**Kick-off: corded robotic pool cleaner**

Our customer supplies a large chain of pool shops. The shops sell to owners of family pools and also repair what they sell, so a machine must be easy to repair over the counter. We need a corded robot that cleans floor and walls by itself. Plan for 60,000 a year.

**Use**
- Pools up to 10 m long, cleaned in a two-hour cycle.
- Chlorinated or salted water down to 5 m, IP68; strong sun at the poolside.
- Flow of at least 12 m³/h with clean filters. Keep back everything above 100 micron, and hold at least 2.5 litres of debris.
- The owner empties it without tools and without turning it over.

**Limits**
- At most 470 mm long, 470 mm wide and 270 mm high.
- At most 8 kg dry, without its cable.
- A 12 mm test finger must not reach the running pump.

**Loads**
- 200 N when lifted by hand, full of water.
- 200 N when hauled out by its cable.
- 30 N on any open cover, pushed against its stop.

**What it must work with**
- The existing poolside supply: 29 V DC, 180 W.
- The existing floating cable: 15 m long, 9 mm thick, two cores of 1.5 mm², with a moulded M12 plug of 16 mm diameter at the robot's end.

**Repair**
- Cable, brush and whatever touches the floor must be changeable with one cross-head screwdriver.

**Our means**
We have injection presses of all usual sizes, plastic welding, a tool room, machining and an assembly line with leak testing. Regular suppliers cover sheet metal, castings, forgings, extrusions, blow moulding, rubber, foam, springs, turned parts, textiles, electronics and motors.

# The design

### What the pool asks of the machine

Out of the water the robot is a bucket: 200 N on the handle is about 20 kg, most of it water. In the water it must weigh almost nothing, or it can't climb. At 5 m the pressure is 0.5 bar, so everything electrical goes into one sealed box with as few openings as possible. The supply gives 180 W, and most of that should go to the pump.

### Where the pump can stand

A pump above the filter gives the shortest water path. But even a basket for just 2.5 litres needs about 120 mm of height on this footprint, and it starts 38 mm above the floor. The pump motor is 105 mm long, and seals and impeller add 35. Stacked, they reach about 300 mm, and the limit is 270. So the motor stands upright ahead of the basket, in a sump of the sealed box, with its impeller above the box lid.

Water enters a 160 x 25 mm floor slot, lifts a rubber flap, leaves the basket through its walls, passes round the motor box and cools it. The impeller drives it through a hood and a duct under the lid to an outlet at the rear. The basket lifts out at the top.

Inside, the basket measures about 117 x 211 x 144 mm below its neck, or 3.5 litres. Panels and inlet leave about 3.

### One traction motor or two

Two motors would steer by their difference in speed. Each gearmotor is 117 mm long, and its face lies 90 mm from the centreline to leave room for coupling and bearings. It therefore runs 27 mm past the centreline, and a mirrored one would collide with it. Moving one rearward puts it into the pump. A second drive also adds 0.7 kg and another sealed shaft.

I take one motor and steer with the water. Eight louvres lean the jet to the right. At 14 m³/h, 3.9 kg/s leaves at about 1.8 m/s, which is 7 N; at 25 degrees, 3 N of it pushes the tail to the left. While the tracks grip, the robot runs straight. When it reverses hard at full pump speed they should slip, and the tail swings. This is the boldest choice in the design.

### Tracks that also carry the power across

Four driven wheels would need a gear train along each 308 mm wheelbase. A toothed track does that job and grips over its whole length. The right front wheel drives the right track, this turns the rear axle, and the axle drives the left track.

The pinion has 14 teeth and runs in a ring of 52 inside the wheel. At 110 rpm the wheel turns at 29.6 rpm and moves 43 teeth of 9.5 mm each turn: 0.20 m/s. A second, equal gear in the same ring turns the brush at 110 rpm. Its tips, at 39.2 mm radius, run at 0.45 m/s, about twice the track's speed, so they scrub.

### Torque, teeth and shaft

The motor is rated at 1.4 N m here and limited electrically to 2. If the brush takes about 0.3, the tracks get 1.1 x 3.71 / 0.065 = 63 N, far more than they can pass to a wet wall.

In a jam, 2 N m at 14 mm radius puts 143 N on a tooth, or 152 N along the line of contact. Module 2 and 16 mm width keep the tooth root near 13 MPa in PBT-GF30. The pinion hangs 30.5 mm beyond the outer bearing, and the bearings stand 17 mm apart, so they carry about 425 and 273 N. The 12 mm stainless shaft sees 152 x 28 = 4,300 N mm, or 25 MPa. An Oldham coupling keeps the gearbox's misalignment off these bearings.

### Pump and wall climbing

The pump motor gives 0.26 N m at 2,800 rpm, 76 W. The four-bladed 68 mm impeller is expected to take all of that, seals included, so there is no continuous reserve. Before release its torque must be measured with clean and with clogged filters, and the blades set flatter if it exceeds 0.26 N m. The mouth between hood and duct is about 27 x 88 mm, which keeps the water near 1.7 m/s.

Two foam floats and a stainless trim weight, which balances the drive on the right, should leave the robot level and about 4 N heavy. On a wall the jet presses it on with roughly 6 N. With friction of 0.6 the tracks grip with 3.6 N, but they must also hold the jet's 3 N sideways, which leaves √(3.6² - 3²) = 2 N upward. The jet's rearward share adds about 1.4 N. That gives 3.4 N of climb. The water's drag is about 1.6 N on 0.08 m² of front at 0.20 m/s, so the controller halves the speed on walls, which leaves 0.4 N. With 4 N of weight the robot still needs 4.4 N, 1 N more than it has. Before release the floats must grow by about 0.2 litre, for which room has to be found in the hull. It can't all lie behind the present floats, where it would lift the tail. That leaves 2 N of weight and 0.4 N of drag, but the margin is thin: with friction of 0.5, the jet's sideways push alone takes all the grip. If wet tiles give no more than that, the louvres must lean less, which also weakens the steering.

### Keeping 5 m of water out

Box and box lid are PP-GF30 with 3 mm walls. The lid closes on top, so the pressure helps: 25,400 mm² x 0.05 MPa = 1,270 N presses it onto its seat. Eleven screws only have to squeeze the 3 mm nitrile gasket into its 2.4 mm groove. Each of the two shafts passes two lip seals with grease between them.

### Plastics, rubber and tools

At 60,000 a year the shaped plastic pieces are injection moulded, with draft and mostly 2 to 3 mm walls.
- Hull, lid and handle are ASA, for the sun.
- Basket, pump shroud and pump hood are PP.
- Wheels are acetal, their bushes HDPE, and the tracks TPU; pool water lubricates the plain bearings.
- Both tubes are extruded PVC, cut to length; the rear one is also drilled.
- Skirts and flaps are EPDM.

The drive shaft is turned and ground. The motor's bracket is stamped. Motors, bearings, seals, coupling, connectors, filter media, pins and screws are bought.

### Handle and cable

An open channel would twist in the hand, so the grip is two mouldings welded into a closed beam. It is about 38 x 12 mm with 2.5 mm walls, some 750 mm³ of section modulus. 200 N in the middle of 204 mm gives 10,200 N mm, or 14 MPa.

The cable must not pull on its plug. A clamp with two ridges holds it, and is screwed to the shell 13.5 and 27 mm to the side. Prying on the outer boss puts 350 to 400 N on the nearer 4.2 mm screw.

### Power on board

The pump takes about 4 A at 24 V and the drive at most 2.1 A: 146 W. Fifteen metres of cable have 0.35 ohm, so about 5 A loses under 2 V of the 29. One board holds the fuse, both motor drivers, current sensing and an accelerometer that tells floor from wall. Every lead plugs into it, and those of the pump and the cable socket are long enough to lift the box lid off first.

### Assembly and repair

The motor unit is built and leak-tested alone, then screwed into the chassis with three screws. The shell follows with handle and trims, then cable and top cover, brush, rear axle, wheels and tracks. Basket, lid and cable float come last.

Four screws and the plug's ring free a cable. A wheel comes off after its track, its snap-on cap and one screw. The brush is slower: its drive end passes through the right wheel's guard, so that wheel, its bush, both gears and the guard come off, besides the four holder screws. The skirts' rubber plugs pull out of the floor by hand.

### Check against the brief

- **10 m pool in two hours:** to be tested. 0.20 m/s with a 256 mm brush sweeps about 370 m² without overlap, or half that on walls, but coverage depends on the jet steering. Wall climbing is missed at 4 N in water, and is to be tested at 2 N and half speed.
- **5 m, IP68:** to be tested for leaks.
- **Sun and pool water:** to be tested, above all acetal in strong chlorine.
- **12 m³/h:** to be tested; the estimate is 14.
- **100 micron:** missed for part of the water. The media hold back 60 micron or finer, but the seams of hull, lid and basket have no gaskets, and the pump draws some unfiltered water in through them. How much is to be tested. Before release each of these seams must get a soft EPDM seal, and the latch has to be worked out anew for the force that squeezes the lid's. The hull then also needs vents at its top, with rubber flaps that the pump's suction shuts, since 0.2 litre of trapped air would float a robot that is 2 N heavy. The model doesn't have these changes yet: it still shows the smaller floats, seams without seals, the present latch and a hull without vents.
- **2.5 litres:** met, about 3.
- **Emptying:** met; latch, lid and basket work by hand.
- **Size:** met, about 418 x 421 x 241 mm over tracks and wheel caps, of 470 x 470 x 270.
- **8 kg:** met on the estimate of 6.5 kg; to be weighed.
- **Test finger:** met; the widest gap in the guards round the impeller is just over 9 mm.
- **Handle, 200 N:** to be tested. The grip's 14 MPa is about a third of ASA's yield strength of some 45 MPa, but the weld, the feet's screws and the shell under them carry the same load.
- **Cable, 200 N:** to be tested, both the screws' bosses in the shell and the grip on the jacket.
- **Open lid, 30 N:** to be tested. 30 N x 219 mm puts at least 140 N on each of six hinge stops.
- **Supply and cable:** met, 146 W and about 10 W lost in the cable, of 180. There is no swivel, and the jet always turns the robot the same way, so the cable gathers twist. This stays open: the cable needs a swivel, and since it is the customer's existing one, he has to be asked first.
- **Repair with one screwdriver:** met, with the longer job at the brush.
- **60,000 a year:** the processes suit it; not costed.

design.py (build123d, millimetres) builds the pieces and their assembly, and ends with product, the parts list, where each made piece names the folder of its shop programs. Its other words: bodies: what moves as one, the first standing still; joins: how the copies of a body hold; joints: a tree, each at 0 in the pose drawn; after: joints that move first; holds_by: the pair that keeps a setting, or hand, or load; stops: copies that meet at the end of a range; couples: gears, screws, belts and cables; rolls: how it runs on the floor; springs: their two ends; cables: drawn only; order: each copy with the way it comes from, and how far; show: about six seconds of the product at work; comes_out: pulls right out; along: threaded on before the wire is fixed; in_place: wound, tied or threaded where it sits; limbs: a latch, tab or flap that bends as part of its piece; yearly: how many are made in a year; spec: the ratings, loads, sizes and flows of such a product; drives: what moves each axis. Part 1 of 4:

FILE: design.py
"""Corded, tracked pool cleaner: one traction motor, one pump, a front brush and a top-loading basket.

x runs to the rear from the front axle, y to the robot's right, z up from the floor.
Hull pieces share that origin; round pieces are built about their own z, which points outboard.
"""

import math
from functools import cache
from itertools import accumulate

from build123d import *


CUT, KEEP = Mode.SUBTRACT, Mode.INTERSECT
UP, DOWN = (0, 0, 1), (0, 0, -1)
SIDES = (-1, 1)  # left, right
FAR = 420  # beyond every piece

# Moulding
WALL = 2.5
DRAFT = 1
FINE = 0.6  # draft of ribs, bores and deep walls
RIB = 1.6
COVE, ROOT = 1.2, 0.6  # radii of inside corners: between walls, and at the roots of ribs
SHUT_OFF = 3  # the least lean of faces on which a mould's halves shut
PLAY = 0.3  # on the diameter of bearings that run in pool water
BOSS, PILOT, CLEAR = 8.6, 3.3, 4.6  # for 4.2 thread-forming screws
SMALL_BOSS, SMALL_PILOT, SMALL_CLEAR = 7.4, 2.8, 3.9  # for 3.5 thread-forming screws
WELL = 8.8  # room for a screw's head and its driver

# Tracks and wheels
PITCH = 9.5  # along the middle of the belt, which keeps its length as the belt bends
TRACK_TEETH, FRONT_TEETH, REAR_TEETH = 99, 43, 24
BELT, LUGS, LUG, LUG_W = 3.4, 49, 2.6, 6
FRONT_R = FRONT_TEETH * PITCH / math.tau - BELT / 2
REAR_R = REAR_TEETH * PITCH / math.tau - BELT / 2
TRACK_SHORT = 1.5  # at each end: the loop is drawn free, and its wheels stretch it by 6 mm, to about 20 N
TOOTH_H, TOOTH_W, TOOTH_LONG = 5, 3.4, 34
TRACK_W, TRACK_Y = 42, 187
WHEELBASE = 308.4
FRONT_Z, REAR_Z = FRONT_R + BELT + LUG, REAR_R + BELT + LUG
WHEEL_Y, WHEEL_W = 168, 39  # inboard face and width
GROOVE, WHEEL_RIB = 5.5, 3.4
GATE_FLAT = 0.6  # on each wheel's flange: the gate's vestige lies on it, clear of the track
HUB_D, HUB_LONG = 40, 24
WEB_AT, WEB, SPOKES, SPOKE_W = 19.5, 3, 4, 27
FRONT_CAP_D, FRONT_MOUTH = 124, 111
REAR_CAP_D, REAR_MOUTH = 43, 38
FRONT_CATCH, REAR_CATCH, FINGER_W = 98, REAR_MOUTH - 0.6, 9  # four fingers of each cap pass windows in the wheel's web and snap behind it
FINGER_RAMP = 35  # the back of each barb leans, so that a cap pulls off again
BUSH_D, BUSH_KEY, STUB_D, KEY_W, DISC_D, DISC_WELL = 34, 23.5, 29, 4, 42, 14
GUARD_Y, GUARD_D = 163, 126
REAR_HUB, HEX, JOURNAL, SLEEVE_D, SLEEVE_Y = 22, 19, 24, 32, 143
REAR_TUBE_D, TUBE_WALL, TUBE_KEY, PLUG_LONG = 32, 2, 2.4, 20
AXLE_PLAY = 0.6  # at each end of the rear axle
ADAPTER_Y = SLEEVE_Y - AXLE_PLAY - WALL
REAR_GUIDE_D = 66  # the sleeve's flange stands inboard of the track's teeth
AXLE_PIN, AXLE_PIN_LONG, AXLE_PIN_AT = 4, 32, 9  # one through the tube and each adapter
FLOOD_D, FLOOD_AT = 4, (40, 100)  # holes through which the air leaves both tubes

# Final drive: pinion and brush gear both run in the right front wheel's ring
MODULE, PRESSURE, SHIFT, BACKLASH = 2, 20, 0.3, 0.3
RING_TEETH, PINION_TEETH, GEAR_W = 52, 14, 16
GEAR_RATIO = RING_TEETH / PINION_TEETH
CENTRES = MODULE * (RING_TEETH - PINION_TEETH) / 2
PINION_ANGLE = 40
PINION_X = CENTRES * math.cos(math.radians(PINION_ANGLE))
PINION_Z = FRONT_Z + CENTRES * math.sin(math.radians(PINION_ANGLE))
END_D, END_FLATS, END_LONG, GEAR_FLOOR = 11, 8, 9, 2.5

# Brush
BRUSH_Z, BRUSH_BITE = 38, 1.2  # the fins reach so far past the floor, and bend as they scrub it
BRUSH_R = BRUSH_Z + BRUSH_BITE
BRUSH_X = -math.sqrt(CENTRES**2 - (FRONT_Z - BRUSH_Z) ** 2)
BRUSH_ANGLE = math.degrees(math.atan2(BRUSH_Z - FRONT_Z, BRUSH_X))
BRUSH_HALF, BRUSH_RINGS, FINS, FIN_ROOT, FIN_TIP, FIN_SLIT = 128, 10, 12, 2.4, 1.4, 1.6
BRUSH_TUBE_D, BRUSH_SKIN, BRUSH_JOURNAL = 40, 2, 14
BRUSH_KEY = (1.6, 0.6)  # width and height of the four ribs that turn the sleeve
HOLDER_Y, HOLDER_LONG, HOLDER_D, HOLDER_TOP, HOLDER_FLANGE = 131, 29, 20, 34, 3
HOLDER_SCREWS, HOLDER_SCREW_Y = (-14, 14), 136.5

# The skin: nose line (z, x), sides and tail bowed to a radius, all under one spherical crown
NOSE = [(80, -51), (104, -45), (128, -35), (151, -22), (173, -6), (194, 12), (211, 29), (222, 46), (228, 64), (231, 83)]
LID_LEVELS = [(z, 40) for z in (195, 207, 219, 231, 243)]
SKIN_HALF, SIDE_R, SIDE_AT = 158.6, 700, 66
SKIN_TAIL, TAIL_R, TAIL_AT = 350, 190, 104
NOSE_CORNER, NOSE_FULL = 50, (3.5, 12)  # length of the nose's corners, and how full they are along x and y
WAIST_X, TAIL_FULL = 150, (3.5, 4.2)
CROWN_X, CROWN_Z, CROWN_R = 95, 241, 900
LID_X, LID_EDGE, DECK = 108, 4.8, 5.5  # the last two lie under the crown

# Upper shell
HEM = [(-90, 94, 0), (-30, 94, 30), (5, 120, 40), (60, 120, 60), (170, 110, 120), (280, 126, 200), (380, 142, 0)]
BAY_HALF, BAY_REAR, BAY_R, LEDGE_Z = 124, 314, 70, 190
RECESS = [(-38, 127.5), (17, LEDGE_Z)]
HATCH = [(49.3, 68, 1), (66, 68, 3), (66, 97, 4), (142.5, 97, 3), (142.5, 116, 6), (274, 116, 14)]  # half of the opening
JOINT_Z = 120  # the shell's wells stand on the chassis' towers
SHELL_SCREWS = [(133, 108), (288, 60)]
NOSE_SCREW, NOSE_JOINT_Z = (-23, 86), 118
HINGE_X, HINGE_Z, HINGE_Y, HINGE_R, HINGE_PIN, LID_PIN = 327, 197, 58, 4, 3, 28
EAR, EAR_PITCH, CHEEK, BEAK, LID_OPEN = 4.4, 8, 3, 8.5, 95
EARS_Y = [HINGE_Y + k * EAR_PITCH for k in (-1, 0, 1)]
BRIDGE_X, BRIDGE_Z = HINGE_X - 6.5, HINGE_Z + 4.2  # the open lid's beaks stop under this corner of the shell

# Side trims
TRIM = [(-70, 104, 0), (-28, 104, 30), (3, 125, 30), (52, 125, 14), (104, 193, 9), (224, 206, 5), (231, 215.5, 2), (108, 223.5, 600), (48, 223.5, 34), (8, 179, 300), (-70, 112, 0)]
TRIM_GAP, TRIM_WALL, TRIM_FROM = 0.15, 2, 134
TRIM_LAND = [(TRIM_FROM - 1, 158), (139, 166), (141, 174), (141, 186), (TRIM_FROM - 1, 206)]  # y and z: it blunts the edge that runs round the nose's corner
TRIM_NOTCH, TRIM_NOTCH_AT = (6, 4), (150, 197.5)  # for the blade that prises it off
TRIM_HOOKS = [(22, 160, -1), (72, 200, 1), (140, 209, -1), (205, 210, 1)]  # x, z, way of the barb
HOOK_LONG, HOOK_T, HOOK_W, BARB = 8, 1.6, 6, 0.6

# Handle and top cover
HANDLE_HALF, HANDLE_LEG = BAY_HALF - 0.4, 102
HANDLE_FRONT, HANDLE_REAR, LEG_REAR = 11, 49, 68
HANDLE_TOP = [(0, 187.5, 0), (25, 212.5, 60), (45, 222, 14), (80, 212, 0)]
SEAM_Z, LEG_FRONT, FOOT_R = 213, 25, 2.8
HANDLE_SEAM = [(0, 193, 0), (HANDLE_REAR, SEAM_Z, 0), (FAR, SEAM_Z, 0)]
HANDLE_BAR = [(HANDLE_FRONT, CROWN_Z, 0), (HANDLE_FRONT, 194, 2), (HANDLE_REAR, 208.5, 5), (HANDLE_REAR, CROWN_Z, 0)]  # the underside of the grip
HANDLE_RIBS, HANDLE_RIB_PITCH = 9, 25
HANDLE_SCREWS, HANDLE_PILOTS = [(34, 113), (58.5, 113)], (14.5, 25)
SHELF_Z, COVER_FRONT, COVER_REAR = 220, HATCH[0][0] + 0.3, 124
COVER_TOP = [(0, LEDGE_Z + WALL, 0), (54, LEDGE_Z + WALL, 8), (70, SHELF_Z, 7), (140, SHELF_Z, 0)]
SCOOP_HALF, SCOOP_END, SCOOP_BLEND = 74, 32, 8
COVER_SCOOP = (46, 234, 50)  # x and z of its axis, and its radius
SHELL_SCOOP = (17, 205, 39)  # the two leave the fingers 24 mm round the grip
COVER_SCREW, COVER_SEAT_Z = (116, 108), 206
SILL_X, SILL_T, REST_X, REST_Y = 105.3, 2.4, 97.5, 40
CABLE_AT, CABLE_D = (83, -90), 9
GROMMET_D, GROMMET_H, GROMMET_NECK = 33, 3.5, 18

# Cable clamp: it leads the cable's pull into the shell, ahead of the plug
CLAMP_Z, CLAMP_H, CLAMP_HALF, CLAMP_SCREW_X = 201, 10, 13, 9
CLAMP_BAR, CLAMP_HEAD, CLAMP_RIDGE = 7.5, 9, 0.6  # two ridges bite the jacket all round
CLAMP_TAIL, CLAMP_TAIL_W, CLAMP_FLOOR, ANCHOR_SCREWS = 33, 13.6, 3, (13.5, 27)

# Lid, latch, duct and outlet
LATCH_HALF, LATCH_FRONT, LATCH_REAR, LATCH_CROWN = 72, 94, 116, (290, 257.4)
LATCH_X, LATCH_Z, LATCH_PIN, LATCH_OPEN = 113, 231, 4, 11
CATCH_Y, CATCH_W, CATCH_BARB_W, CATCH_BITE, CATCH_REAR = 58, 9, 7.2, 1.5, 121.5
CATCH_PLAY = 0.6  # outlasts the tolerances of lid, latch and cover; the sprung basket takes it up
CATCH_ANGLE = 20  # turns the lid's push through the latch's pins, so that it can't open the latch
CATCH_NOSE, CATCH_LEAD = 6.8, 30  # each hook's length below its catch, and its lead-in, which meets the cover's edge first as the lid swings down
LATCH_SPRING, LATCH_TAIL_Z, LATCH_TAIL, LATCH_TAIL_W, LATCH_STOP_Z = (126, 66), 229, 3, 6.8, 223.8
CRADLE_Y = LATCH_HALF + 3.5
OUTLET = [(269, 45), (310, 40)]  # half of it
GRILLE_RIM, GRILLE_FLANGE = 2, 2
LOUVRES, LOUVRE_PITCH, LOUVRE_T, LOUVRE_DEEP, LOUVRE_LEAN = 8, 9, 2, 10, 30  # they lean the jet to the right, which steers the robot
DUCT_Z, DUCT_HALF, DUCT_FRONT, DUCT_REAR = 195, 47, 118.5, 309
DUCT_NOSE, DUCT_MOUTH, MOUTH_RIM = 110, 141, 3.2
DUCT_LEAN, KEEPER_FOOT, KEEPER_HALF = 5, 120, 1.4  # the channel's front and the keepers' edges lean, since the mould shuts along them
LID_SCREWS = [(165, 80, 218), (245, 80, 208)]  # x, y, z of the joint

# Cable float
FLOAT_AT, FLOAT_A, FLOAT_B, FLOAT_WALL = (-292, -90, 209), 74, 32, 2.2
CORD_PLUG_AT, CORD_PLUG_D = (-420, 10), 24  # where the cable's plug lies
FLOAT_CATCHES, FLOAT_LIPS, FLOAT_WINDOW, FLOAT_CORE_HALF = (-44, 0, 44), (-20, 20), (4.5, 8.5), 17
FLOAT_SLIT, FLOAT_SLIT_AT, FLOAT_SLIT_SPAN = 1.6, 4, (0.25, 0.7)  # a drain beside each hook; the span in shares of the radius there

# Chassis but for its sides
TUB_HALF, TUB_FRONT, TUB_REAR, TUB_FLARE = 146, -40, 292, 10
TUB_NOSE_R, TUB_TAIL_R = 14, 60
FLOOR_Z, TUB_TOP, LIP_Z = 18, 145, 100
ARCH_R = BRUSH_Z + 4
DRAIN_R, DRAIN_AT = 50, (329, 36)
DRAIN_WINDOWS, DRAIN_PITCH, DRAIN_ROWS = 7, 22, [(27, 37), (40, 50)]
DRAIN_PLUGS, DRAIN_PLUG_Z, FLAP = (-72, -24, 24, 72), 57, 2
RAIL_X, RAIL_R, RAIL_END_R, RAIL_Y = 110, 42, 26, 161
SPRUE_X, SPRUE_Z = 150, REAR_Z - RAIL_END_R  # the dimple in the floor through which it is filled
FLUTES, FLUTE_X, FLUTE_PITCH, FLUTE_Z = 13, 184, 8, 94
SLOT_X, SLOT_LONG, SLOT_W, COLLAR_Z = 207, 160, 25, 44
SKIRT_OFFSET, SKIRT_HALF, SKIRT_H, SKIRT_PADS, SKIRT_PLUGS = 30, 132, 14, 11, (-112, -56, 0, 56, 112)
PLUG_D, PLUG_HEAD = 5, 6.4
LIFT_SPRING_Y, LIFT_SPRING_D = 96, 14
GUIDES, GUIDE_PLAY, GUIDE_Z, GUIDE_RAMP = (70, 90, 250), 0.5, (52, 75), 22  # y of the basket's front and rear guides, x of those at its sides
GUSSETS_X, GUSSET_Y, GUSSET_Z = (1, 9), 131.5, (28, 112)  # behind the front wheels' stubs
WEIGHT, WEIGHT_AT, WEIGHT_SCREW = (100, 20, 12), (190, -126, 33), 35  # it balances the drive, which lies on the right
FOAM, FOAM_AT, POCKET_H = (100, 20, 166), [(82, -132.6), (126, 132.6)], 24  # they leave the robot 4 N heavy in water

# Motor unit
BOX = [(2, -100), (88, -100), (135, -38), (135, 38), (62, 126), (2, 126)]
BOX_R, BOX_WALL, BOX_Z, BOX_TOP, BOX_FLANGE, BOX_RIM = 12, 3, 66, 134, 5, 6
BOX_CHAMFER, EAR_W = 16, 10.4
BOX_EARS = [(-8.5, y) for y in (-75, -25, 25, 75)] + [(7.5, 135), (54, 136), (86, 113.5), (139, 50), (139, -50.5), (72, -110.5), (20, -110.5)]
BOX_FEET = [(-17, 0), (112, 92), (108, -96)]
GASKET_IN, GASKET_W, GASKET_H, GASKET_GROOVE = -1.6, 2.8, 3, (4.2, 2.4)
NECK_D, NECK_Y, BEARING_Y, PINION_BEARING_Y, DRIVE_SEAL_Y = 30.5, 160, 126, 143, 149
BEARING, PINION_BEARING = (12, 21, 5), (15, 24, 5)  # 6801 and 6802
BEARING_SEAT, PINION_SEAT = BEARING[1] - 0.02, PINION_BEARING[1] - 0.02  # bored N7
DRIVE_SEAL, PUMP_SEAL, SEALS = (12, 25, 5), (8, 18, 6), 2  # two on each shaft, with grease between them; their rubber rims come 0.3 over size
MOTOR_Y, MOTOR_D, GEARBOX_LONG, CAN_LONG = 90, 42, 50, 67
MOTOR_BOSS, MOTOR_PCD, MOTOR_SHAFT, MOTOR_SHAFT_LONG = 25, 32, 8, 22
BRACKET_T, BRACKET_Z, BRACKET_X, BRACKET_LONG = 2, 76, (50, 78), 38
BRACKET_POSTS = [(55, 80), (73, 80), (66, 58)]  # the first two take the torque, the third the motor's weight
COUPLING_Y, COUPLING_D, COUPLING_HUB, COUPLING_DISC, TANG_W, TANG_H = MOTOR_Y + MOTOR_SHAFT_LONG, 20, 12, 8.4, 4, 3.5  # Oldham: the gearmotor may lie 1 mm off the shaft's axis
SHAFT_Y, SHAFT_COLLAR_D, SHAFT_THREAD = COUPLING_Y + COUPLING_DISC + 2 * PLAY - TANG_H, 17, 10
PUMP_X, PUMP_CAN, PUMP_LONG, PUMP_FLANGE, PUMP_FLANGE_T, PUMP_PCD = 91, 62, 95, 80, 11, 71
PUMP_PILOT, PUMP_STEP, PUMP_SHAFT, PUMP_END_D, PUMP_FLAT = 19, 19, 31, 6, 2
SUMP_D, SUMP_Z = 74, 23
LID_T, LID_RIB, LID_BOSS_Z = 3, 9, 150
SOCKET_AT, SOCKET_D, SOCKET_FLAT, SOCKET_FACE, SOCKET_TAIL, PLUG_TOP = (81, -86), 16, 7, 4, 19, 38  # M12 power connector, M16 x 1.5 with a flat, in a D-shaped hole
MOTOR_TAGS, PUMP_TAGS = 13.8, 22
BOARD, BOARD_R, BOARD_AT = (72, 56, 1.6), 3, (10, -93, 82)
BOARD_SCREWS = [(14, 4.5), (67, 4.5), (41, 51.5), (67, 51.5)]
IMPELLER_D, IMPELLER_HUB, IMPELLER_H, BLADES, BLADE_ANGLE = 68, 20, 16, 4, -13  # turning left, seen from above, it pumps upward
BLADE_W, BLADE_T, BLADE_EDGE = (9, 35), (2.6, 2), 0.6  # at root and tip; a blade is flat above and arched below, and thins to its edges
THROAT_D, THROAT_Z, SHROUD_Z, GUARD_PITCH = IMPELLER_D + 2, 153, 171, 11
HOOD_X, HOOD_R = (52, DUCT_MOUTH + 2), 14
HOOD_SCREWS = [(68, 54), (112, 54)]

# Filter basket
BASKET_X, BASKET_HALF, BASKET_R = (146, 268), 108, 6
BASKET_Z, BASKET_LEDGE, BASKET_NECK = 38, 182, 10
BASKET_TOP = DUCT_Z
PANEL_Z, PANEL_H, LONG_PANEL, SHORT_PANEL = 118, 104, 184, 92
PANEL_RIM, PANEL_BAR, PANEL_DEEP, PANEL_FLANGE, PANEL_FLANGE_T = 3.4, 2.4, 9, 3.5, 2
PANEL_BARB, MESH_BARBS, FINE_BARBS = 12, (-68, 68), (0,)
MESH, MEDIUM_EDGE, PLEATS, PLEAT_DEEP = 0.5, 1, 12, 6
BAIL_H, BAIL_T = 10.4, 4
BAIL_Z = BASKET_LEDGE + BAIL_H / 2
DOOR_X, DOOR_Z, DOOR_R, DOOR_Y, KNUCKLE = 147, 33.5, 3.6, 98, 4
DOOR_TOP, DOOR_LIP, INLET_Z, INLET_LEAD = BASKET_Z, 3, 56, 1.5
FLAP_T, FLAP_HOLE, FLAP_PEGS = 1.5, 3.2, (-60, 0, 60)
FLAP_PEG_X = SLOT_X - SLOT_W / 2 - 11
CLASP_W, CLASP_T, CLASP_Z, CLASP_HOOK = 14, 1.6, 58, 1.7


# Features that many pieces share


def slope(angle):
    return math.tan(math.radians(angle))


def polar(r, angle, centre=(0, 0)):
    return centre[0] + r * math.cos(math.radians(angle)), centre[1] + r * math.sin(math.radians(angle))


def rect(x0, x1, y0, y1):
    return [(x0, y0), (x1, y0), (x1, y1), (x0, y1)]


def centred(w, h, x=0, y=0):
    return rect(x - w / 2, x + w / 2, y - h / 2, y + h / 2)


def whole(half):
    """A symmetric outline from its right half."""
    return half + [(p[0], -p[1], *p[2:]) for p in reversed(half)]


def both(places):
    """Each place on the left and on the right."""
    return [(p[0], side * p[1], *p[2:]) for p in places for side in SIDES]


def pair(*shapes):
    """Each feature and its mirror image on the other side."""
    return [*shapes, *(s.mirror(Plane.XZ) for s in shapes)]


def below(line):
    return [*line, (line[-1][0], -FAR, 0), (line[0][0], -FAR, 0)]


def above(line):
    return [*line, (line[-1][0], FAR, 0), (line[0][0], FAR, 0)]


def outline(points, r=0, inset=0):
    """A closed outline, moved in by inset. Its corners are rounded to r, or to a point's third number."""
    ring = list(zip(points[-1:] + points[:-1], points, points[1:] + points[:1]))
    hand = math.copysign(1, sum(b[0] * c[1] - c[0] * b[1] for _, b, c in ring))
    corners = []
    for a, b, c in ring:
        come, go = Vector(b[0] - a[0], b[1] - a[1]).normalized(), Vector(c[0] - b[0], c[1] - b[1]).normalized()
        turn = math.atan2(come.cross(go).Z, come.dot(go))
        inward = Vector(0, 0, hand).cross(come + go).normalized()
        tip, radius = Vector(b[0], b[1]) + inward * (inset / math.cos(turn / 2)), b[2] if len(b) > 2 else r
        if radius:
            radius = max(radius - inset * math.copysign(1, hand * turn), 0.3)
            reach, sag = radius * math.tan(abs(turn) / 2), radius / math.cos(turn / 2) - radius
            corners.append((tip - come * reach, tip + (go - come).normalized() * sag, tip + go * reach))
        else:
            corners.append((tip,))
    edges = []
    for here, following in zip(corners, corners[1:] + corners[:1]):
        edges += [Edge.make_three_point_arc(*here)] if len(here) == 3 else []
        edges.append(Edge.make_line(here[-1], following[0]))
    return Wire(edges)


def block(points, z0, z1, draft=DRAFT, r=0, inset=0, on=Plane.XY):
    """An outline drawn from z0 to z1, narrowing by the draft."""
    foot = on.offset(z0) * outline(points, r, inset)
    if not draft:
        return Solid.extrude(Face(foot), on.z_dir * (z1 - z0))
    return Solid.make_loft([foot, on.offset(z1) * outline(points, r, inset + abs(z1 - z0) * slope(draft))], ruled=True)


def sideways(points, y0=-FAR, y1=FAR, draft=0, r=0, inset=0):
    """An outline in x and z, drawn from y0 to y1."""
    return block(points, -y0, -y1, draft, r, inset, Plane.XZ)


def lengthways(points, x0, x1, draft=0, r=0, inset=0):
    """An outline in y and z, drawn from x0 to x1."""
    return block(points, x0, x1, draft, r, inset, Plane.YZ)


def peg(at, d, length, draft=FINE, along=UP):
    """A round boss or core pin of diameter d at its foot."""
    foot = Plane(at, z_dir=Vector(along) * math.copysign(1, length))
    if not draft:
        return Solid.make_cylinder(d / 2, abs(length), foot)
    return Solid.make_cone(d / 2, d / 2 - abs(length) * slope(draft), abs(length), foot)


def turned(points, at=(0, 0, 0), along=UP, r=0):
    """A half section (radius, height) turned about an axis."""
    return Plane(at, z_dir=along) * Solid.revolve(Face(Plane.XZ * outline(points, r)), 360, Axis.Z)


def pilot(at, d, depth, along=UP):
    """A cored hole for a thread-forming screw, with its lead-in."""
    return turned([(0, -0.1), (d / 2 + 0.5, -0.1), (d / 2, 0.6), (d / 2 - taper(depth), depth), (0, depth)], at, along)


def taper(length, draft=FINE):
    return length * slope(draft)


def corners(part, inside=True):
    """The sharp inside corners of a solid, or its sharp outside edges."""
    normals = {}
    for face in part.faces():
        for edge in face.edges():
            normals.setdefault(edge, []).append(face.normal_at(edge @ 0.5))
    return ShapeList(edge for edge, (a, *b) in normals.items() if b and a.get_angle(b[0]) > 30 and (a.cross(b[0]).dot(edge % 0.5) < 0) == inside)


def roots(part, *levels):
    """The inside corners in which walls, ribs and bosses stand on the faces at these heights."""
    return corners(part).filter_by(lambda edge: any(all(abs((edge @ t).Z - z) < 0.01 for t in (0, 0.5, 1)) for z in levels))


# The skin


def crown(under=0, apex=(CROWN_X, CROWN_Z)):
    """The ball whose top is the lid's face."""
    return Solid.make_sphere(CROWN_R - under, Plane((apex[0], 0, apex[1] - CROWN_R), x_dir=DOWN, z_dir=(0, 1, 0)))


def crown_z(x, y, under=0, apex=(CROWN_X, CROWN_Z)):
    return apex[1] - CROWN_R + math.sqrt((CROWN_R - under) ** 2 - (x - apex[0]) ** 2 - y**2)


def skin_half(z):
    return SKIN_HALF - (z - SIDE_AT) ** 2 / (2 * SIDE_R)


def skin_tail(z):
    return SKIN_TAIL - (z - TAIL_AT) ** 2 / (2 * TAIL_R)


def skin_y(x, z):
    """Where the side lies."""
    aft = max(x - WAIST_X, 0) / (skin_tail(z) - WAIST_X)
    return skin_half(z) * (1 - aft ** TAIL_FULL[0]) ** (1 / TAIL_FULL[1])


def skin_end(x, z, length, half, full, usual):
    """One end of the plan, from the left side round to the right."""
    shares = (0, 0.3, 0.55, 0.72, 0.83, 0.9, 0.95, 0.98, 0.995, 0.9995, 1)
    unit = [((1 - s ** full[1]) ** (1 / full[0]), s) for s in shares]
    unit = [(u, -v) for u, v in unit[:0:-1]] + unit
    run = [0, *accumulate(math.hypot((c - a) * usual, (d - b) * SKIN_HALF) for (a, b), (c, d) in zip(unit, unit[1:]))]
    ways = [Vector(way * length / usual, 0, 0) for way in (1, -1)]
    return Edge.make_spline([Vector(x + u * length, v * half, z) for u, v in unit], ways, parameters=run, scale=False)


@cache
def skin(under=0, levels=tuple(NOSE)):
    """The body of the robot, lofted through its plans; under: how far inside the outer face."""
    plans = []
    for k, (z, front) in enumerate(levels):
        low, high = levels[max(k - 1, 0)], levels[min(k + 1, len(levels) - 1)]
        nose = NOSE_CORNER - under * math.hypot(1, (high[1] - low[1]) / (high[0] - low[0]))
        half = skin_half(z) - under * math.hypot(1, (z - SIDE_AT) / SIDE_R)
        tail = skin_tail(z) - WAIST_X - under * math.hypot(1, (z - TAIL_AT) / TAIL_R)
        flanks = [Edge.make_line((front + NOSE_CORNER, y, z), (WAIST_X, y, z)) for y in (-half, half)]
        fore = skin_end(front + NOSE_CORNER, z, -nose, half, NOSE_FULL, NOSE_CORNER)
        aft = skin_end(WAIST_X, z, tail, half, TAIL_FULL, SKIN_TAIL - WAIST_X)
        plans.append(Wire([fore, flanks[1], aft, flanks[0]]))
    return Solid.make_loft(plans)


# Upper shell, trims, handle and cover


def scoop(x, z, r, under):
    """A hollow for the fingers, rounded at both ends."""
    half, end = SCOOP_HALF + under, SCOOP_END + under
    return turned([(0, -half, 0), (r + under, -half, end), (r + under, half, end), (0, half, 0)], (x, 0, z), (0, 1, 0))


@cache
def shell_form(under):
    """The shell as a solid, with the bay for cover and basket, the recess in its nose and the hollow under the handle."""
    with BuildPart() as bay:
        add(block(whole([(-90, BAY_HALF, 0), (BAY_REAR, BAY_HALF, BAY_R)]), CROWN_Z, JOINT_Z, FINE, inset=-under - 0.5))
        add(sideways(above([(-100, RECESS[0][1]), *RECESS, (FAR, LEDGE_Z)]), inset=-under), mode=KEEP)
    with BuildPart() as form:
        add(block(rect(NOSE[0][1] - 5, FAR, -FAR, FAR), 0, CROWN_Z - 1, 0))
        add(bay.part, mode=CUT)
        add(scoop(*SHELL_SCOOP, under), mode=CUT)
        fillet(form.edges(Select.LAST).filter_by(GeomType.CIRCLE, reverse=True), SCOOP_BLEND - under)
        fillet(corners(form.part), COVE + under)
        add(skin(under), mode=KEEP)
        add(crown(DECK + under), mode=KEEP)
    return form.part


def shell_room():
    """The inside of the shell, rounded where its walls meet."""
    with BuildPart() as room:
        add(shell_form(WALL))
        fillet(corners(room.part, inside=False).filter_by(lambda edge: (edge @ 0.5).Z > JOINT_Z), COVE)
    return room.part


def well_room(x, y, floor, top):
    """The hollow of a screw well."""
    return peg((x, y, floor), WELL, top - floor, -FINE)


def hook_window(x, z, way):
    return rect(x - way * (HOOK_T + BARB + 0.2), x, z - HOOK_W / 2 - 0.15, z + HOOK_W / 2 + 0.15)


def beak_face(turn):
    """The front of an ear's beak, from its throat to its tip, with the lid opened so far."""
    return [polar(r, angle - turn, (HINGE_X, HINGE_Z)) for r, angle in ((HINGE_R - 0.2, 180), (BEAK, 270))]


def bridge_face():
    """The underside of the bridge, on which the open lid's beaks lie."""
    throat, tip = beak_face(LID_OPEN)
    return [(x, tip[1] + (x - tip[0]) * (throat[1] - tip[1]) / (throat[0] - tip[0])) for x in (BAY_REAR - 4, HINGE_X)]


def hinge_lug():
    """The four cheeks of the right hinge and the bridge that stops the lid, before they are slotted."""
    wide, foot = 2 * EAR_PITCH + EAR + 2 * (PLAY + CHEEK), HINGE_Z - 16
    cheek = [(BRIDGE_X, HINGE_Z + HINGE_R - 0.2, 0), (HINGE_X + HINGE_R, HINGE_Z + HINGE_R - 0.2, HINGE_R - 0.2), (HINGE_X + HINGE_R + 0.3, foot, 0), (BRIDGE_X, foot, 0)]
    bridge = sideways(above(bridge_face())) & block(centred(40, wide, HINGE_X, HINGE_Y), HINGE_Z + 12, foot, FINE) & shell_form(WALL / 2)
    return [(sideways(cheek) & block(centred(40, wide + 0.3, HINGE_X, HINGE_Y), foot, HINGE_Z + 10, FINE)) - skin(WALL / 2), bridge]


def ear_slots():
    """For each ear of the right hinge: the way of its beak, and of its root over the bridge."""
    slots = []
    for y in EARS_Y:
        room = block(rect(BAY_REAR - 6, HINGE_X + 20, y - EAR / 2 - PLAY + 0.1, y + EAR / 2 + PLAY - 0.1), HINGE_Z - BEAK - 0.5, HINGE_Z + 14, -FINE)
        slots.append(room - sideways(below([(0, BRIDGE_Z), (BRIDGE_X - 0.1, BRIDGE_Z), (BRIDGE_X + 0.1, HINGE_Z - BEAK - 1)])))
    return slots


def anchor_points():
    """Where the cable's clamp is screwed to the shell."""
    return [(CABLE_AT[0], CABLE_AT[1] - reach, CLAMP_Z) for reach in ANCHOR_SCREWS]


def anchor_seat():
    """Two bosses for the clamp's tail, between gussets that tie them to the side of the bay."""
    x, wall, inner, side = CABLE_AT[0], -BAY_HALF - 1, CABLE_AT[1] - CLAMP_HEAD - 0.5, CLAMP_TAIL_W / 2 + 0.4
    gusset = lengthways(below([(wall - 5, SHELF_Z - 4, 0), (wall + 5, SHELF_Z - 4, 0), (inner, CLAMP_Z + 2, 0), (inner + 5, CLAMP_Z + 2, 0)]), 0, FAR)
    ribs = [block(rect(x + way * side, x + way * (side + 2), wall, inner), LEDGE_Z - 1, SHELF_Z, FINE) & gusset for way in SIDES]
    ties = [block(centred(2 * side + 2, RIB, x, y), LEDGE_Z - 1, z, FINE) for _, y, z in anchor_points()]
    bosses = [peg((x, y, LEDGE_Z - 1), BOSS, z - LEDGE_Z + 1) for _, y, z in anchor_points()] + [peg((x, y, LEDGE_Z - 1), BOSS, -5) for _, y, _ in anchor_points()]
    return ribs + ties + bosses


@cache
def make_upper_shell():
    with BuildPart() as inside:  # bosses and ribs
        add([peg((x, y, JOINT_Z), WELL + 4.2, LEDGE_Z - 1 - JOINT_Z, -FINE) for x, y in both(SHELL_SCREWS)])
        add([peg((x, y, NOSE_JOINT_Z), BOSS - 0.6, 35, -FINE) for x, y in both([NOSE_SCREW])])
        for x, z, way in TRIM_HOOKS:  # a rib for each hook of the trims to catch behind
            edge = skin_y(x, z) - HOOK_LONG
            add(pair(block(rect(x + way * 0.1, x + way * (0.1 + RIB), edge, SKIN_HALF), z - HOOK_W, CROWN_Z, -FINE)))
        add(shell_form(WALL / 2), mode=KEEP)
    with BuildPart() as shell:
        add(shell_form(0))
        add(shell_room(), mode=CUT)
        add(sideways(below(HEM)), mode=CUT)
        add(block(whole(HATCH), SHROUD_Z, LEDGE_Z + WALL, 0), mode=CUT)
        add(inside.part)
        add([peg((x, y, COVER_SEAT_Z), BOSS, LEDGE_Z - 1 - COVER_SEAT_Z, -FINE) for x, y in both([COVER_SCREW])])
        fillet(corners(shell.part).filter_by(lambda edge: edge.is_closed), COVE)  # round the wells and bosses
        add(pair(*hinge_lug()) + anchor_seat())
        holes = pair(*ear_slots()) + [well_room(x, y, JOINT_Z + WALL, LEDGE_Z + 1) for x, y in both(SHELL_SCREWS)]
        holes += [pilot((x, y, NOSE_JOINT_Z), PILOT, 22) for x, y in both([NOSE_SCREW])]
        holes += [pilot((x, y, COVER_SEAT_Z), PILOT, 16, DOWN) for x, y in both([COVER_SCREW])] + [pilot(at, PILOT, 15, DOWN) for at in anchor_points()]
        holes += [peg((x, y, LEDGE_Z + 1), CLEAR, -5, 0) for x, y in both(HANDLE_SCREWS)]
        add(holes + shell_side_cores(), mode=CUT)
        add([peg((x, y, JOINT_Z - 1), CLEAR, 5, 0) for x, y in both(SHELL_SCREWS)], mode=CUT)
    return shell.part


def shell_side_cores():
    """Windows for the trims' hooks, and the holes of the lid's hinge."""
    windows = [sideways(hook_window(x, z, way), skin_y(x, z) - WALL - 1.2, SKIN_HALF + 5) for x, z, way in TRIM_HOOKS]
    return pair(*windows, peg((HINGE_X, HINGE_Y - LID_PIN / 2, HINGE_Z), HINGE_PIN - 0.08, SKIN_HALF, 0, (0, 1, 0)))


def trim_hook(x, z, way):
    """A hook of the right trim: the arm, and the barb with its lead-in."""
    face = skin_y(x, z)
    catch, back = face - HOOK_LONG - 0.15, x - way * HOOK_T
    plan = [(back - way * 0.1, face + 1.2), (back + way * 0.15, catch - 3), (x - way * 0.6, catch - 3), (x + way * (BARB + 0.1), catch - 0.6), (x + way * (BARB + 0.1), catch), (x, catch), (x, face + 1.2)]
    return block(plan, z - HOOK_W, z + HOOK_W, 0) & sideways(centred(10, HOOK_W + 0.1, x, z), face + 1.2, catch - 4, DRAFT)


@cache
def make_right_trim():
    with BuildPart() as trim:
        add(skin(-TRIM_GAP - TRIM_WALL))
        add(sideways(TRIM, TRIM_FROM, FAR), mode=KEEP)
        add(skin(-TRIM_GAP), mode=CUT)
        add(lengthways(TRIM_LAND, -FAR, FAR), mode=CUT)
        add(sideways(centred(*TRIM_NOTCH, *TRIM_NOTCH_AT), r=1.5), mode=CUT)
        add([trim_hook(*hook) for hook in TRIM_HOOKS])
    return trim.part


def make_left_trim():
    with BuildPart() as trim:
        add(make_right_trim())
        mirror(about=Plane.XZ, mode=Mode.REPLACE)
    return trim.part


def handle_form(under):
    with BuildPart() as form:
        add(block(rect(HANDLE_FRONT, HANDLE_REAR, -HANDLE_HALF, HANDLE_HALF), LEDGE_Z, CROWN_Z, FINE, 4, under - taper(SEAM_Z - LEDGE_Z) / 2))
        add(sideways(below(HANDLE_TOP), inset=under), mode=KEEP)
    return form.part


def handle_leg(under):
    """The right leg of the handle's base, up to the seam, and its rounded foot, which stands behind the handle."""
    leg = rect(LEG_FRONT, LEG_REAR, HANDLE_LEG, HANDLE_HALF)
    lower = block(leg, LEDGE_Z, SEAM_Z, FINE, 5, under) if under else block(leg, SEAM_Z, LEDGE_Z, FINE, 5)
    with BuildPart() as foot:
        add(block(rect(HANDLE_REAR + 0.2, LEG_REAR, HANDLE_LEG, HANDLE_HALF), SEAM_Z - 2 * under, SEAM_Z + 10, 2 * DRAFT, 5, under + taper(8 * under)))
        add(sideways(below([point[:2] for point in HANDLE_TOP[-2:]]), inset=under), mode=KEEP)
        fillet(foot.faces().sort_by(Axis.Z)[-1].edges(), FOOT_R - 0.9 * under)
    return [lower & sideways(below(HANDLE_SEAM), inset=under), foot.part]


def handle_tray(play=0):
    """The hollow in the bar of the handle's base."""
    half = HANDLE_RIB_PITCH * (HANDLE_RIBS - 1) / 2 + 0.8
    return sideways(HANDLE_BAR, -half, half, inset=WALL + play)


@cache
def make_handle_base():
    """The lower half of the grip, on two legs."""
    with BuildPart() as bosses:
        add([peg((x, y, LEDGE_Z), BOSS - 0.6, 40, -FINE) for x, y in HANDLE_SCREWS])
        add(Part() + handle_leg(WALL / 2), mode=KEEP)
    with BuildPart() as base:
        add(sideways(HANDLE_BAR))
        add(block(rect(HANDLE_FRONT - 0.1, HANDLE_REAR, -HANDLE_HALF, HANDLE_HALF), SEAM_Z, LEDGE_Z, FINE, 4), mode=KEEP)
        add(sideways(above(HANDLE_SEAM)), mode=CUT)
        add(pair(*handle_leg(0)))
        chamfer(base.edges().group_by(Axis.Z)[0], COVE / 2)  # clears the rounded corner of the shell's bay
        add([*pair(*handle_leg(WALL)), handle_tray()], mode=CUT)
        add(pair(*bosses.solids()))
        add(pair(*[pilot((x, y, LEDGE_Z), PILOT, deep) for (x, y), deep in zip(HANDLE_SCREWS, HANDLE_PILOTS)]), mode=CUT)
    return base.part


@cache
def make_handle():
    """Welded onto its base, with which it makes a closed beam. The ridge that melts in the weld isn't drawn."""
    with BuildPart() as ribs:  # they locate it in the base's tray
        add([block(centred(100, 1.2, HANDLE_REAR / 2, HANDLE_RIB_PITCH * (k - (HANDLE_RIBS - 1) / 2)), LEDGE_Z, CROWN_Z, -FINE) for k in range(HANDLE_RIBS)])
        add(handle_form(WALL / 2), mode=KEEP)
        add(handle_tray(0.1), mode=KEEP)
    with BuildPart() as handle:
        add(handle_form(0))
        add([handle_form(WALL + 0.3), sideways(below(HANDLE_SEAM))], mode=CUT)
        add(ribs.part)
    return handle.part


def cover_form(under):
    with BuildPart() as form:
        add(sideways(below(COVER_TOP), inset=under))
        add(scoop(*COVER_SCOOP, under), mode=CUT)
    return form.part


def cover_plan():
    catch = [(CATCH_REAR, CATCH_Y + CATCH_W / 2 + 3, 1), (CATCH_REAR, DUCT_HALF + 1, 1), (DUCT_NOSE - 2, DUCT_HALF + 1, 4)]
    return whole([(COVER_FRONT, HANDLE_LEG - 0.6, 2), (LEG_REAR + 0.6, HANDLE_LEG - 0.6, 1), (LEG_REAR + 0.6, HANDLE_HALF, 1),
                  (COVER_REAR, HANDLE_HALF, 3), (COVER_REAR, CRADLE_Y + 6, 2), (LATCH_REAR - 0.5, CRADLE_Y + 6, 2), (LATCH_REAR - 0.5, CATCH_Y + CATCH_W / 2 + 3, 1), *catch])


@cache
def make_top_cover():
    with BuildPart() as sill:  # closes the gap under the lid's front edge
        add(block(rect(SILL_X, SILL_X + SILL_T, -HANDLE_HALF + 1, HANDLE_HALF - 1), SHELF_Z - 1, CROWN_Z))
        add(crown(DECK), mode=KEEP)
        add(pair(block(rect(REST_X, LID_X, LATCH_HALF - 4.6, LATCH_HALF - 0.6), LATCH_Z - 0.2, CROWN_Z, 0)), mode=CUT)  # for the latch's skirt
        add(pair(block(rect(LID_X - 1.1, LID_X + 1, CRADLE_Y - 2, CRADLE_Y + 2), SHELF_Z + 2, CROWN_Z, -DRAFT)), mode=CUT)  # for the cradles of its pins
        add(pair(block(rect(REST_X, SILL_X + 1, REST_Y - 1, REST_Y + 1), SHELF_Z - 1, CROWN_Z) & crown(2.7, LATCH_CROWN)))  # these bear a hand that presses on the latch
    edge, under = LATCH_REAR + 0.3, SHELF_Z - WALL
    lip = sideways([(edge, under - CATCH_BITE * slope(CATCH_ANGLE)), (edge + CATCH_BITE, under), (edge + CATCH_BITE, SHELF_Z - 1), (edge, SHELF_Z - 1)], CATCH_Y - CATCH_W / 2, CATCH_Y + CATCH_W / 2)
    with BuildPart() as cover:
        add(cover_form(0))
        add(cover_form(WALL), mode=CUT)
        add(sill.part)
        add([peg((x, y, COVER_SEAT_Z), WELL + 4.2, SHELF_Z - 1 - COVER_SEAT_Z, -FINE) for x, y in both([COVER_SCREW])])
        fillet(roots(cover.part, SHELF_Z), ROOT)
        fillet(roots(cover.part, under), COVE)
        add(block(cover_plan(), JOINT_Z, CROWN_Z, 0), mode=KEEP)
        add([well_room(x, y, COVER_SEAT_Z + WALL, SHELF_Z + 1) for x, y in both([COVER_SCREW])], mode=CUT)
        with BuildSketch(Plane.XY.offset(SHELF_Z + 1)):
            with Locations(CABLE_AT):
                Circle(GROMMET_NECK / 2)
            with Locations(*both([COVER_SCREW])):
                Circle(CLEAR / 2)
            with Locations(*both([(edge - 3.5, CATCH_Y)])):  # the latch's hooks pass here
                Rectangle(7, CATCH_W + 1.5)
        extrude(amount=COVER_SEAT_Z - SHELF_Z - 2, mode=CUT)
        add(pair(lip))
    return cover.part


def make_grommet():
    bore, neck, rim = CABLE_D / 2, GROMMET_NECK / 2, GROMMET_D / 2
    with BuildPart() as grommet:
        with BuildSketch(Plane.XZ):
            Polygon((bore, -WALL - 3), (neck - 1, -WALL - 3), (neck + 0.6, -WALL - 0.6), (neck + 0.6, -WALL), (neck, -WALL), (neck, 0), (rim, 0), (rim, 1.4), (rim - 2, GROMMET_H - 1), (bore + 3, GROMMET_H), (bore, GROMMET_H), align=None)
        revolve(axis=Axis.Z)
    return grommet.part


def clamp_bore():
    """The cable's way through its clamp."""
    r, ridge = CABLE_D / 2, CABLE_D / 2 - CLAMP_RIDGE
    ridges = [point for z in (CLAMP_H / 4, 3 * CLAMP_H / 4) for point in ((r, z - 1.2), (ridge, z - 0.4), (ridge, z + 0.4), (r, z + 1.2))]
    return turned([(0, 0), (r + 0.5, 0), (r, 0.5), *ridges, (r, CLAMP_H - 0.5), (r + 0.5, CLAMP_H), (0, CLAMP_H)])


def clamp_pilots():
    return [pilot((way * CLAMP_SCREW_X, 0, CLAMP_H / 2), SMALL_PILOT, CLAMP_HEAD, (0, -1, 0)) for way in SIDES]


def make_clamp_saddle():
    """The fixed jaw, with the channel by which it is screwed to the shell.."""
    half = CLAMP_TAIL_W / 2
    with BuildPart() as saddle:
        add([block(centred(2 * CLAMP_HALF, 2 * CLAMP_HEAD), 0, CLAMP_H, FINE, 1), block(rect(-half, half, -CLAMP_TAIL, 0), 0, CLAMP_H, FINE, 1)])
        split(bisect_by=Plane.XZ)
        add(block(rect(2.2 - half, half - 2.2, -FAR, -CLAMP_HEAD + 1.5), CLAMP_FLOOR, CLAMP_H, -FINE, 1), mode=CUT)
        add([clamp_bore(), *clamp_pilots(), *[peg((0, -reach, 0), CLEAR, CLAMP_FLOOR, 0) for reach in ANCHOR_SCREWS]], mode=CUT)
    return saddle.part


def make_clamp_bar():
    with BuildPart() as bar:
        add(sideways(rect(-CLAMP_HALF, CLAMP_HALF, 0, CLAMP_H), 0, CLAMP_BAR, FINE, 3))
        add([clamp_bore(), *[peg((way * CLAMP_SCREW_X, 0, CLAMP_H / 2), SMALL_CLEAR + 0.1, CLAMP_BAR, FINE, (0, 1, 0)) for way in SIDES]], mode=CUT)
    return bar.part


# Lid, latch, duct and outlet


def lid_form(under):
    with BuildPart() as form:
        add(skin(under, tuple(LID_LEVELS)))
        add(crown(under), mode=KEEP)
        add(block(rect(LID_X + under, FAR, -FAR, FAR), JOINT_Z, CROWN_Z + 5, 0), mode=KEEP)
    return form.part


def lid_ear(y):
    """An ear of the lid, its root and the rib that spreads its load; the beak stops the open lid."""
    (throat, tip), under, rim = beak_face(0), BRIDGE_Z + 0.5, crown_z(HINGE_X - 3, y, LID_EDGE)
    front = BRIDGE_X + 0.4
    knuckle = [(front, crown_z(front, y, 0.8), 0), (HINGE_X + HINGE_R + 0.2, rim + 1.5, 4), (HINGE_X + HINGE_R, HINGE_Z - 3, 3), (*polar(BEAK, 290, (HINGE_X, HINGE_Z)), 0.5), (*tip, 0), (*throat, 0), (BRIDGE_X + 2, under, 0), (front + 0.1, under, 0)]
    plan = centred(40, EAR, HINGE_X, y)
    root = block(rect(BAY_REAR - 2, front + 0.6, y - EAR / 2, y + EAR / 2), rim + 8, under, FINE) & crown(WALL / 2)
    rib = sideways(above([(OUTLET[0][0] + 6, crown_z(OUTLET[0][0] + 6, y, WALL / 2)), (BAY_REAR - 12, under), (BAY_REAR, under)])) & block(centred(FAR, 1.9, HINGE_X, y), under, CROWN_Z, -FINE) & crown(WALL / 2)
    return [sideways(knuckle) & block(plan, rim, rim + 20, FINE).fuse(block(plan, rim, rim - 25, FINE)), root, rib]


def latch_notch():
    return block(rect(LID_X - 5, LATCH_REAR + 2.2, -LATCH_HALF - 0.5, LATCH_HALF + 0.5), LATCH_Z - 5, CROWN_Z + 5, 0, 1)


@cache
def make_lid():
    with BuildPart() as inside:
        add([peg((x, y, z), SMALL_BOSS, 25, -FINE) for x, y, z in both(LID_SCREWS)])
        add(pair(block(rect(LID_X + 0.8, 2 * LATCH_X - LID_X, CRADLE_Y - 1.2, CRADLE_Y + 1.2), LATCH_Z - LATCH_PIN / 2 - 0.1, CROWN_Z, -FINE)))
        add([peg((x, y, LATCH_TAIL_Z + LATCH_TAIL), 3.5, 12, -FINE) for x, y in both([LATCH_SPRING])])  # the latch's tails rest on these
        add(crown(WALL / 2), mode=KEEP)
    with BuildPart() as room:
        add(lid_form(WALL))
        fillet(room.faces().filter_by(GeomType.SPHERE)[0].edges(), COVE)
    with BuildPart() as lid:
        add(lid_form(0))
        fillet(lid.faces().filter_by(GeomType.SPHERE)[0].edges(), 1.8)
        add(room.part, mode=CUT)
        add(crown(LID_EDGE), mode=CUT)
        add([latch_notch(), block(whole(OUTLET), DUCT_Z, CROWN_Z, 0, 5, -0.15)], mode=CUT)
        add(inside.part)
        fillet(corners(lid.part).filter_by(lambda edge: edge.is_closed and edge.length > math.pi * SMALL_BOSS), COVE)  # round the bosses
        for y in EARS_Y:
            add(pair(*lid_ear(y)))
        seat = LATCH_PIN / 2 + 0.1
        add(pair(sideways([(LATCH_X - seat, LATCH_Z - 5, 0), (LATCH_X + seat, LATCH_Z - 5, 0), (LATCH_X + seat, LATCH_Z + seat, seat - 0.05), (LATCH_X - seat, LATCH_Z + seat, seat - 0.05)], CRADLE_Y - 2, CRADLE_Y + 2)), mode=CUT)
        add([pilot(at, SMALL_PILOT, crown_z(*at[:2], WALL) - at[2]) for at in both(LID_SCREWS)], mode=CUT)
        add(peg((HINGE_X, -FAR / 2, HINGE_Z), HINGE_PIN + 0.25, FAR, 0, (0, 1, 0)), mode=CUT)
    return lid.part


def latch_form(under):
    plan = whole([(LATCH_FRONT, LATCH_HALF - 3, 7), (LATCH_REAR, LATCH_HALF, 2)])
    with BuildPart() as form:
        add(block(plan, SHELF_Z - 10, CROWN_Z + 5, inset=under - taper(8, DRAFT)))
        add(crown(under, LATCH_CROWN), mode=KEEP)
    return form.part

@cache
def make_latch():
    (x, y), catch, heel = LATCH_SPRING, SHELF_Z - WALL - CATCH_PLAY, LATCH_REAR
    land, end = catch - 1.2, catch - CATCH_NOSE
    with BuildPart() as hollow:  # all but the skirt and the roots of hooks, pins and tails
        add([latch_form(2.2), crown(4, LATCH_CROWN)])
        add(pair(block(centred(4.2, CATCH_W, heel, CATCH_Y), end, CROWN_Z, -FINE), block(rect(LATCH_X - 2.6, heel + 2, LATCH_HALF - 2.4, LATCH_HALF + 2), LATCH_Z - 2.6, CROWN_Z, -FINE)), mode=CUT)
        add(pair(block(centred(2 * LATCH_TAIL, 7.4, heel, y), LATCH_TAIL_Z, CROWN_Z, -FINE)), mode=CUT)
    with BuildPart() as latch:
        add(latch_form(0))
        fillet(latch.faces().filter_by(GeomType.SPHERE)[0].edges(), 1.1)
        add(hollow.part, mode=CUT)
        point = heel + 0.3 + CATCH_BITE
        barb = [(heel - 1, end), (point, end), (point, catch), (heel - 1, catch - (point - heel + 1) * slope(CATCH_ANGLE))]
        tail = [block(rect(heel - 1.5, x + 4, y - LATCH_TAIL_W / 2, y + LATCH_TAIL_W / 2), LATCH_TAIL_Z, LATCH_TAIL_Z + LATCH_TAIL, 0), peg((x, y, LATCH_TAIL_Z), 4, -2.5, 10)]
        pin = peg((LATCH_X, LATCH_HALF - 2, LATCH_Z), LATCH_PIN, CRADLE_Y + 4 - LATCH_HALF, 0, (0, 1, 0))
        add(pair(sideways(barb, CATCH_Y - CATCH_BARB_W / 2, CATCH_Y + CATCH_BARB_W / 2), pin, *tail))
        lead_in = [(point, land), (point - (land - end) * slope(CATCH_LEAD), end), (point, end)]
        add(pair(sideways(lead_in, CATCH_Y - CATCH_W, CATCH_Y + CATCH_W)), mode=CUT)
    return latch.part


def duct_plan(front=DUCT_FRONT):
    """The channel on the lid's liner, from the pump's hood to the outlet."""
    return whole([(front, DUCT_HALF, 6), (OUTLET[0][0], DUCT_HALF, 30), (DUCT_REAR, OUTLET[1][1] + 3, 6)])


def duct_room():
    """The inside of the channel."""
    plans = [Plane.XY.offset(z) * outline(duct_plan(DUCT_FRONT + taper(CROWN_Z - z, DUCT_LEAN)), inset=2.6 - taper(z - DUCT_Z)) for z in (DUCT_Z, CROWN_Z)]
    return Solid.make_loft(plans, ruled=True)


def duct_nose(under):
    """The front of the channel, which reaches under the latch to widen the mouth."""
    roof = [(DUCT_NOSE - 10, SHELF_Z - 8), (DUCT_FRONT, LATCH_Z - 1), (FAR, LATCH_Z - 1)]
    return block(rect(DUCT_NOSE, DUCT_FRONT + 18, -DUCT_HALF, DUCT_HALF), DUCT_Z, CROWN_Z, FINE, 6, under) & sideways(below(roof), inset=min(under, WALL))


def keeper_edge():
    """The front of a keeper, from its foot to the tip of the arm that lies under the latch's pin."""
    return [(KEEPER_FOOT, DUCT_Z), (KEEPER_FOOT, DUCT_Z + WALL), (DUCT_FRONT - 0.9, SHELF_Z + 1.5), (LATCH_X - 3.8, SHELF_Z + 4)]


@cache
def make_lid_duct():
    """The liner under the lid: it shuts the basket, and leads the pump's jet to the outlet.."""
    top, (x, y) = DUCT_Z + WALL, LATCH_SPRING
    plate = whole([(DUCT_FRONT - 0.5, CATCH_Y, 0), (KEEPER_FOOT, CATCH_Y, 0), (KEEPER_FOOT, CRADLE_Y + 5, 1), (DUCT_MOUTH + 3, CRADLE_Y + 5, 3), (DUCT_MOUTH + 3, BASKET_HALF, 8),
                   (BASKET_X[1], BASKET_HALF, 14), (BASKET_X[1], DUCT_HALF + 1, 3), (DUCT_REAR + 0.4, OUTLET[1][1] + 4, 6)])
    with BuildPart() as walls:
        add(block(duct_plan(), DUCT_Z, CROWN_Z, FINE))
        add(duct_room(), mode=CUT)
        add(crown(WALL + 0.2), mode=KEEP)
        add(block(rect(OUTLET[0][0] - 3.4, FAR, -FAR, FAR), DUCT_Z, CROWN_Z, 0) - crown(WALL + GRILLE_FLANGE + 0.05), mode=CUT)
    seat = LATCH_Z - LATCH_PIN / 2 - 0.2
    keeper = [*keeper_edge(), (LATCH_X - 4, seat), (DUCT_FRONT + 3, seat), (DUCT_FRONT + 12, top - 1)]
    with BuildPart() as duct:
        add([block(rect(LID_X, FAR, -FAR, FAR), DUCT_Z, top, 0), walls.part])
        add([peg((a, b, z), WELL + 3, top - 1 - z, -DRAFT) for a, b, z in both(LID_SCREWS)])
        add(pair(sideways(keeper) & block(rect(0, FAR, CRADLE_Y - KEEPER_HALF, CRADLE_Y + KEEPER_HALF), DUCT_Z, LATCH_Z, FINE)))  # these keep the latch's pins in the lid
        fillet(roots(duct.part, top), COVE)
        add(block(centred(2 * FAR, 2 * FAR), DUCT_Z, top + COVE, 0) - block(plate, DUCT_Z, top + COVE, 0), mode=CUT)
        add(duct_nose(0.1) - duct_room())
        add([peg((x, side * y, top), 4.6, LATCH_STOP_Z - top) for side in SIDES])  # spring guides, which also stop the latch
        add([peg((a, b, z - WALL), WELL - 1.2, DUCT_Z - z, -DRAFT) for a, b, z in both(LID_SCREWS)], mode=CUT)
        add([peg((a, b, z + 1), SMALL_CLEAR, -5, 0) for a, b, z in both(LID_SCREWS)], mode=CUT)
        add(pair(block(rect(LID_X, CATCH_REAR + 1, DUCT_HALF + 0.2, CATCH_Y + CATCH_W / 2 + 3.6), DUCT_Z, top, 0, 1)), mode=CUT)  # passes the cover's catches
        add([duct_nose(MOUTH_RIM), block(rect(DUCT_FRONT + 6, DUCT_MOUTH, MOUTH_RIM - DUCT_HALF, DUCT_HALF - MOUTH_RIM), DUCT_Z - 1, top + 1, 0, 4)], mode=CUT)
    return duct.part


def outlet_plane():
    """Across the middle of the outlet: x to the right, y out of the crown, z down the crown to the rear."""
    x = (OUTLET[0][0] + OUTLET[1][0]) / 2
    out = Vector(x - CROWN_X, 0, crown_z(x, 0) - CROWN_Z + CROWN_R)
    return Plane((x, 0, crown_z(x, 0)), x_dir=(0, 1, 0), z_dir=Vector(0, 1, 0).cross(out))


def outlet_opening(z0, z1, draft=SHUT_OFF):
    """The inside of the grille's rim, widening from z0 to z1."""
    return block(whole(OUTLET), z0, z1, -draft, 5, GRILLE_RIM + taper(abs(z0 - SHELF_Z), draft))


def louvre_sections():
    """Each louvre in the outlet's plane, from its lower left corner round to the left; both tips are blunt."""
    lean, half, tip = slope(LOUVRE_LEAN), LOUVRE_T / 2 / math.cos(math.radians(LOUVRE_LEAN)), 1.5
    low, high = (tip - LOUVRE_DEEP) * lean - half, half - tip * lean
    section = [(low, -LOUVRE_DEEP), (half - LOUVRE_DEEP * lean, -LOUVRE_DEEP), (high, -tip), (high, 1), (lean - half, 1), (low, tip - LOUVRE_DEEP)]
    return [[(u + 1 + LOUVRE_PITCH * (k - (LOUVRES - 1) / 2), v) for u, v in section] for k in range(LOUVRES)]


def outlet_halves():
    """The opening above and below a line that zigzags from louvre to louvre; each half is drafted toward its own face."""
    line = []
    for _, _, (right, high), _, _, (left, low) in louvre_sections():
        line += [(left, low - 0.2), (left + 0.2, low - 0.2), (left + 0.2 + (high - low + 0.4) * slope(LOUVRE_LEAN), high + 0.2), (right, high + 0.2)]
    over = block(above([(-FAR, line[0][1]), *line, (FAR, line[-1][1])]), -60, 60, 0, on=outlet_plane())
    return outlet_opening(DUCT_Z, CROWN_Z) & over, outlet_opening(CROWN_Z, DUCT_Z, FINE) - over


@cache
def make_outlet_grille():
    under, blades = WALL + GRILLE_FLANGE, [block(section, -30, 30, 0, on=outlet_plane()) for section in louvre_sections()]
    with BuildPart() as flange:  # lies between lid and duct
        add(block(whole(OUTLET), DUCT_Z, CROWN_Z, 0, 5, -3))
        add(crown(WALL + 0.05), mode=KEEP)
    with BuildPart() as louvres:
        add(blades)
        add(outlet_opening(DUCT_Z, CROWN_Z), mode=KEEP)
        add(block(rect(DUCT_REAR - 3.6, FAR, -FAR, FAR), DUCT_Z, CROWN_Z, DRAFT), mode=CUT)  # clear of the duct's rear wall
    with BuildPart() as grille:
        add([block(whole(OUTLET), DUCT_Z, CROWN_Z, 0, 5), flange.part])
        add([crown(under), *[half - blades for half in outlet_halves()]], mode=CUT)
        add(louvres.part)
        add(crown(-0.3), mode=KEEP)
    return grille.part


# Cable float


def float_y(x, z):
    """Where the inside of the float's wall lies."""
    return math.sqrt((FLOAT_B - FLOAT_WALL) ** 2 * (1 - (x / (FLOAT_A - FLOAT_WALL)) ** 2) - z**2)


def float_form(under):
    with BuildPart() as form:
        with BuildSketch():
            Ellipse(FLOAT_A - under, FLOAT_B - under)
            split(bisect_by=Plane.XZ, keep=Keep.TOP)
        revolve(axis=Axis.X)
    return form.part.rotate(Axis.X, -90)


def float_windows():
    return [sideways(rect(x - 2.2, x + 2.2, *FLOAT_WINDOW), 2.5 - float_y(x, 0), -FLOAT_B - 2) for x in FLOAT_CATCHES]


def float_slits():
    places = [(x + FLOAT_SLIT_AT, float_y(x + FLOAT_SLIT_AT, 0) + FLOAT_WALL) for x in FLOAT_CATCHES]
    return [sideways(rect(x - FLOAT_SLIT / 2, x + FLOAT_SLIT / 2, *(share * r for share in FLOAT_SLIT_SPAN)), r / 2, FLOAT_B + 2, -FINE) - float_form(FLOAT_WALL + 0.5) for x, r in places]


def float_hook_face(x):
    return float_y(abs(x) + 2 * bool(x), FLOAT_WINDOW[1]) - 0.1
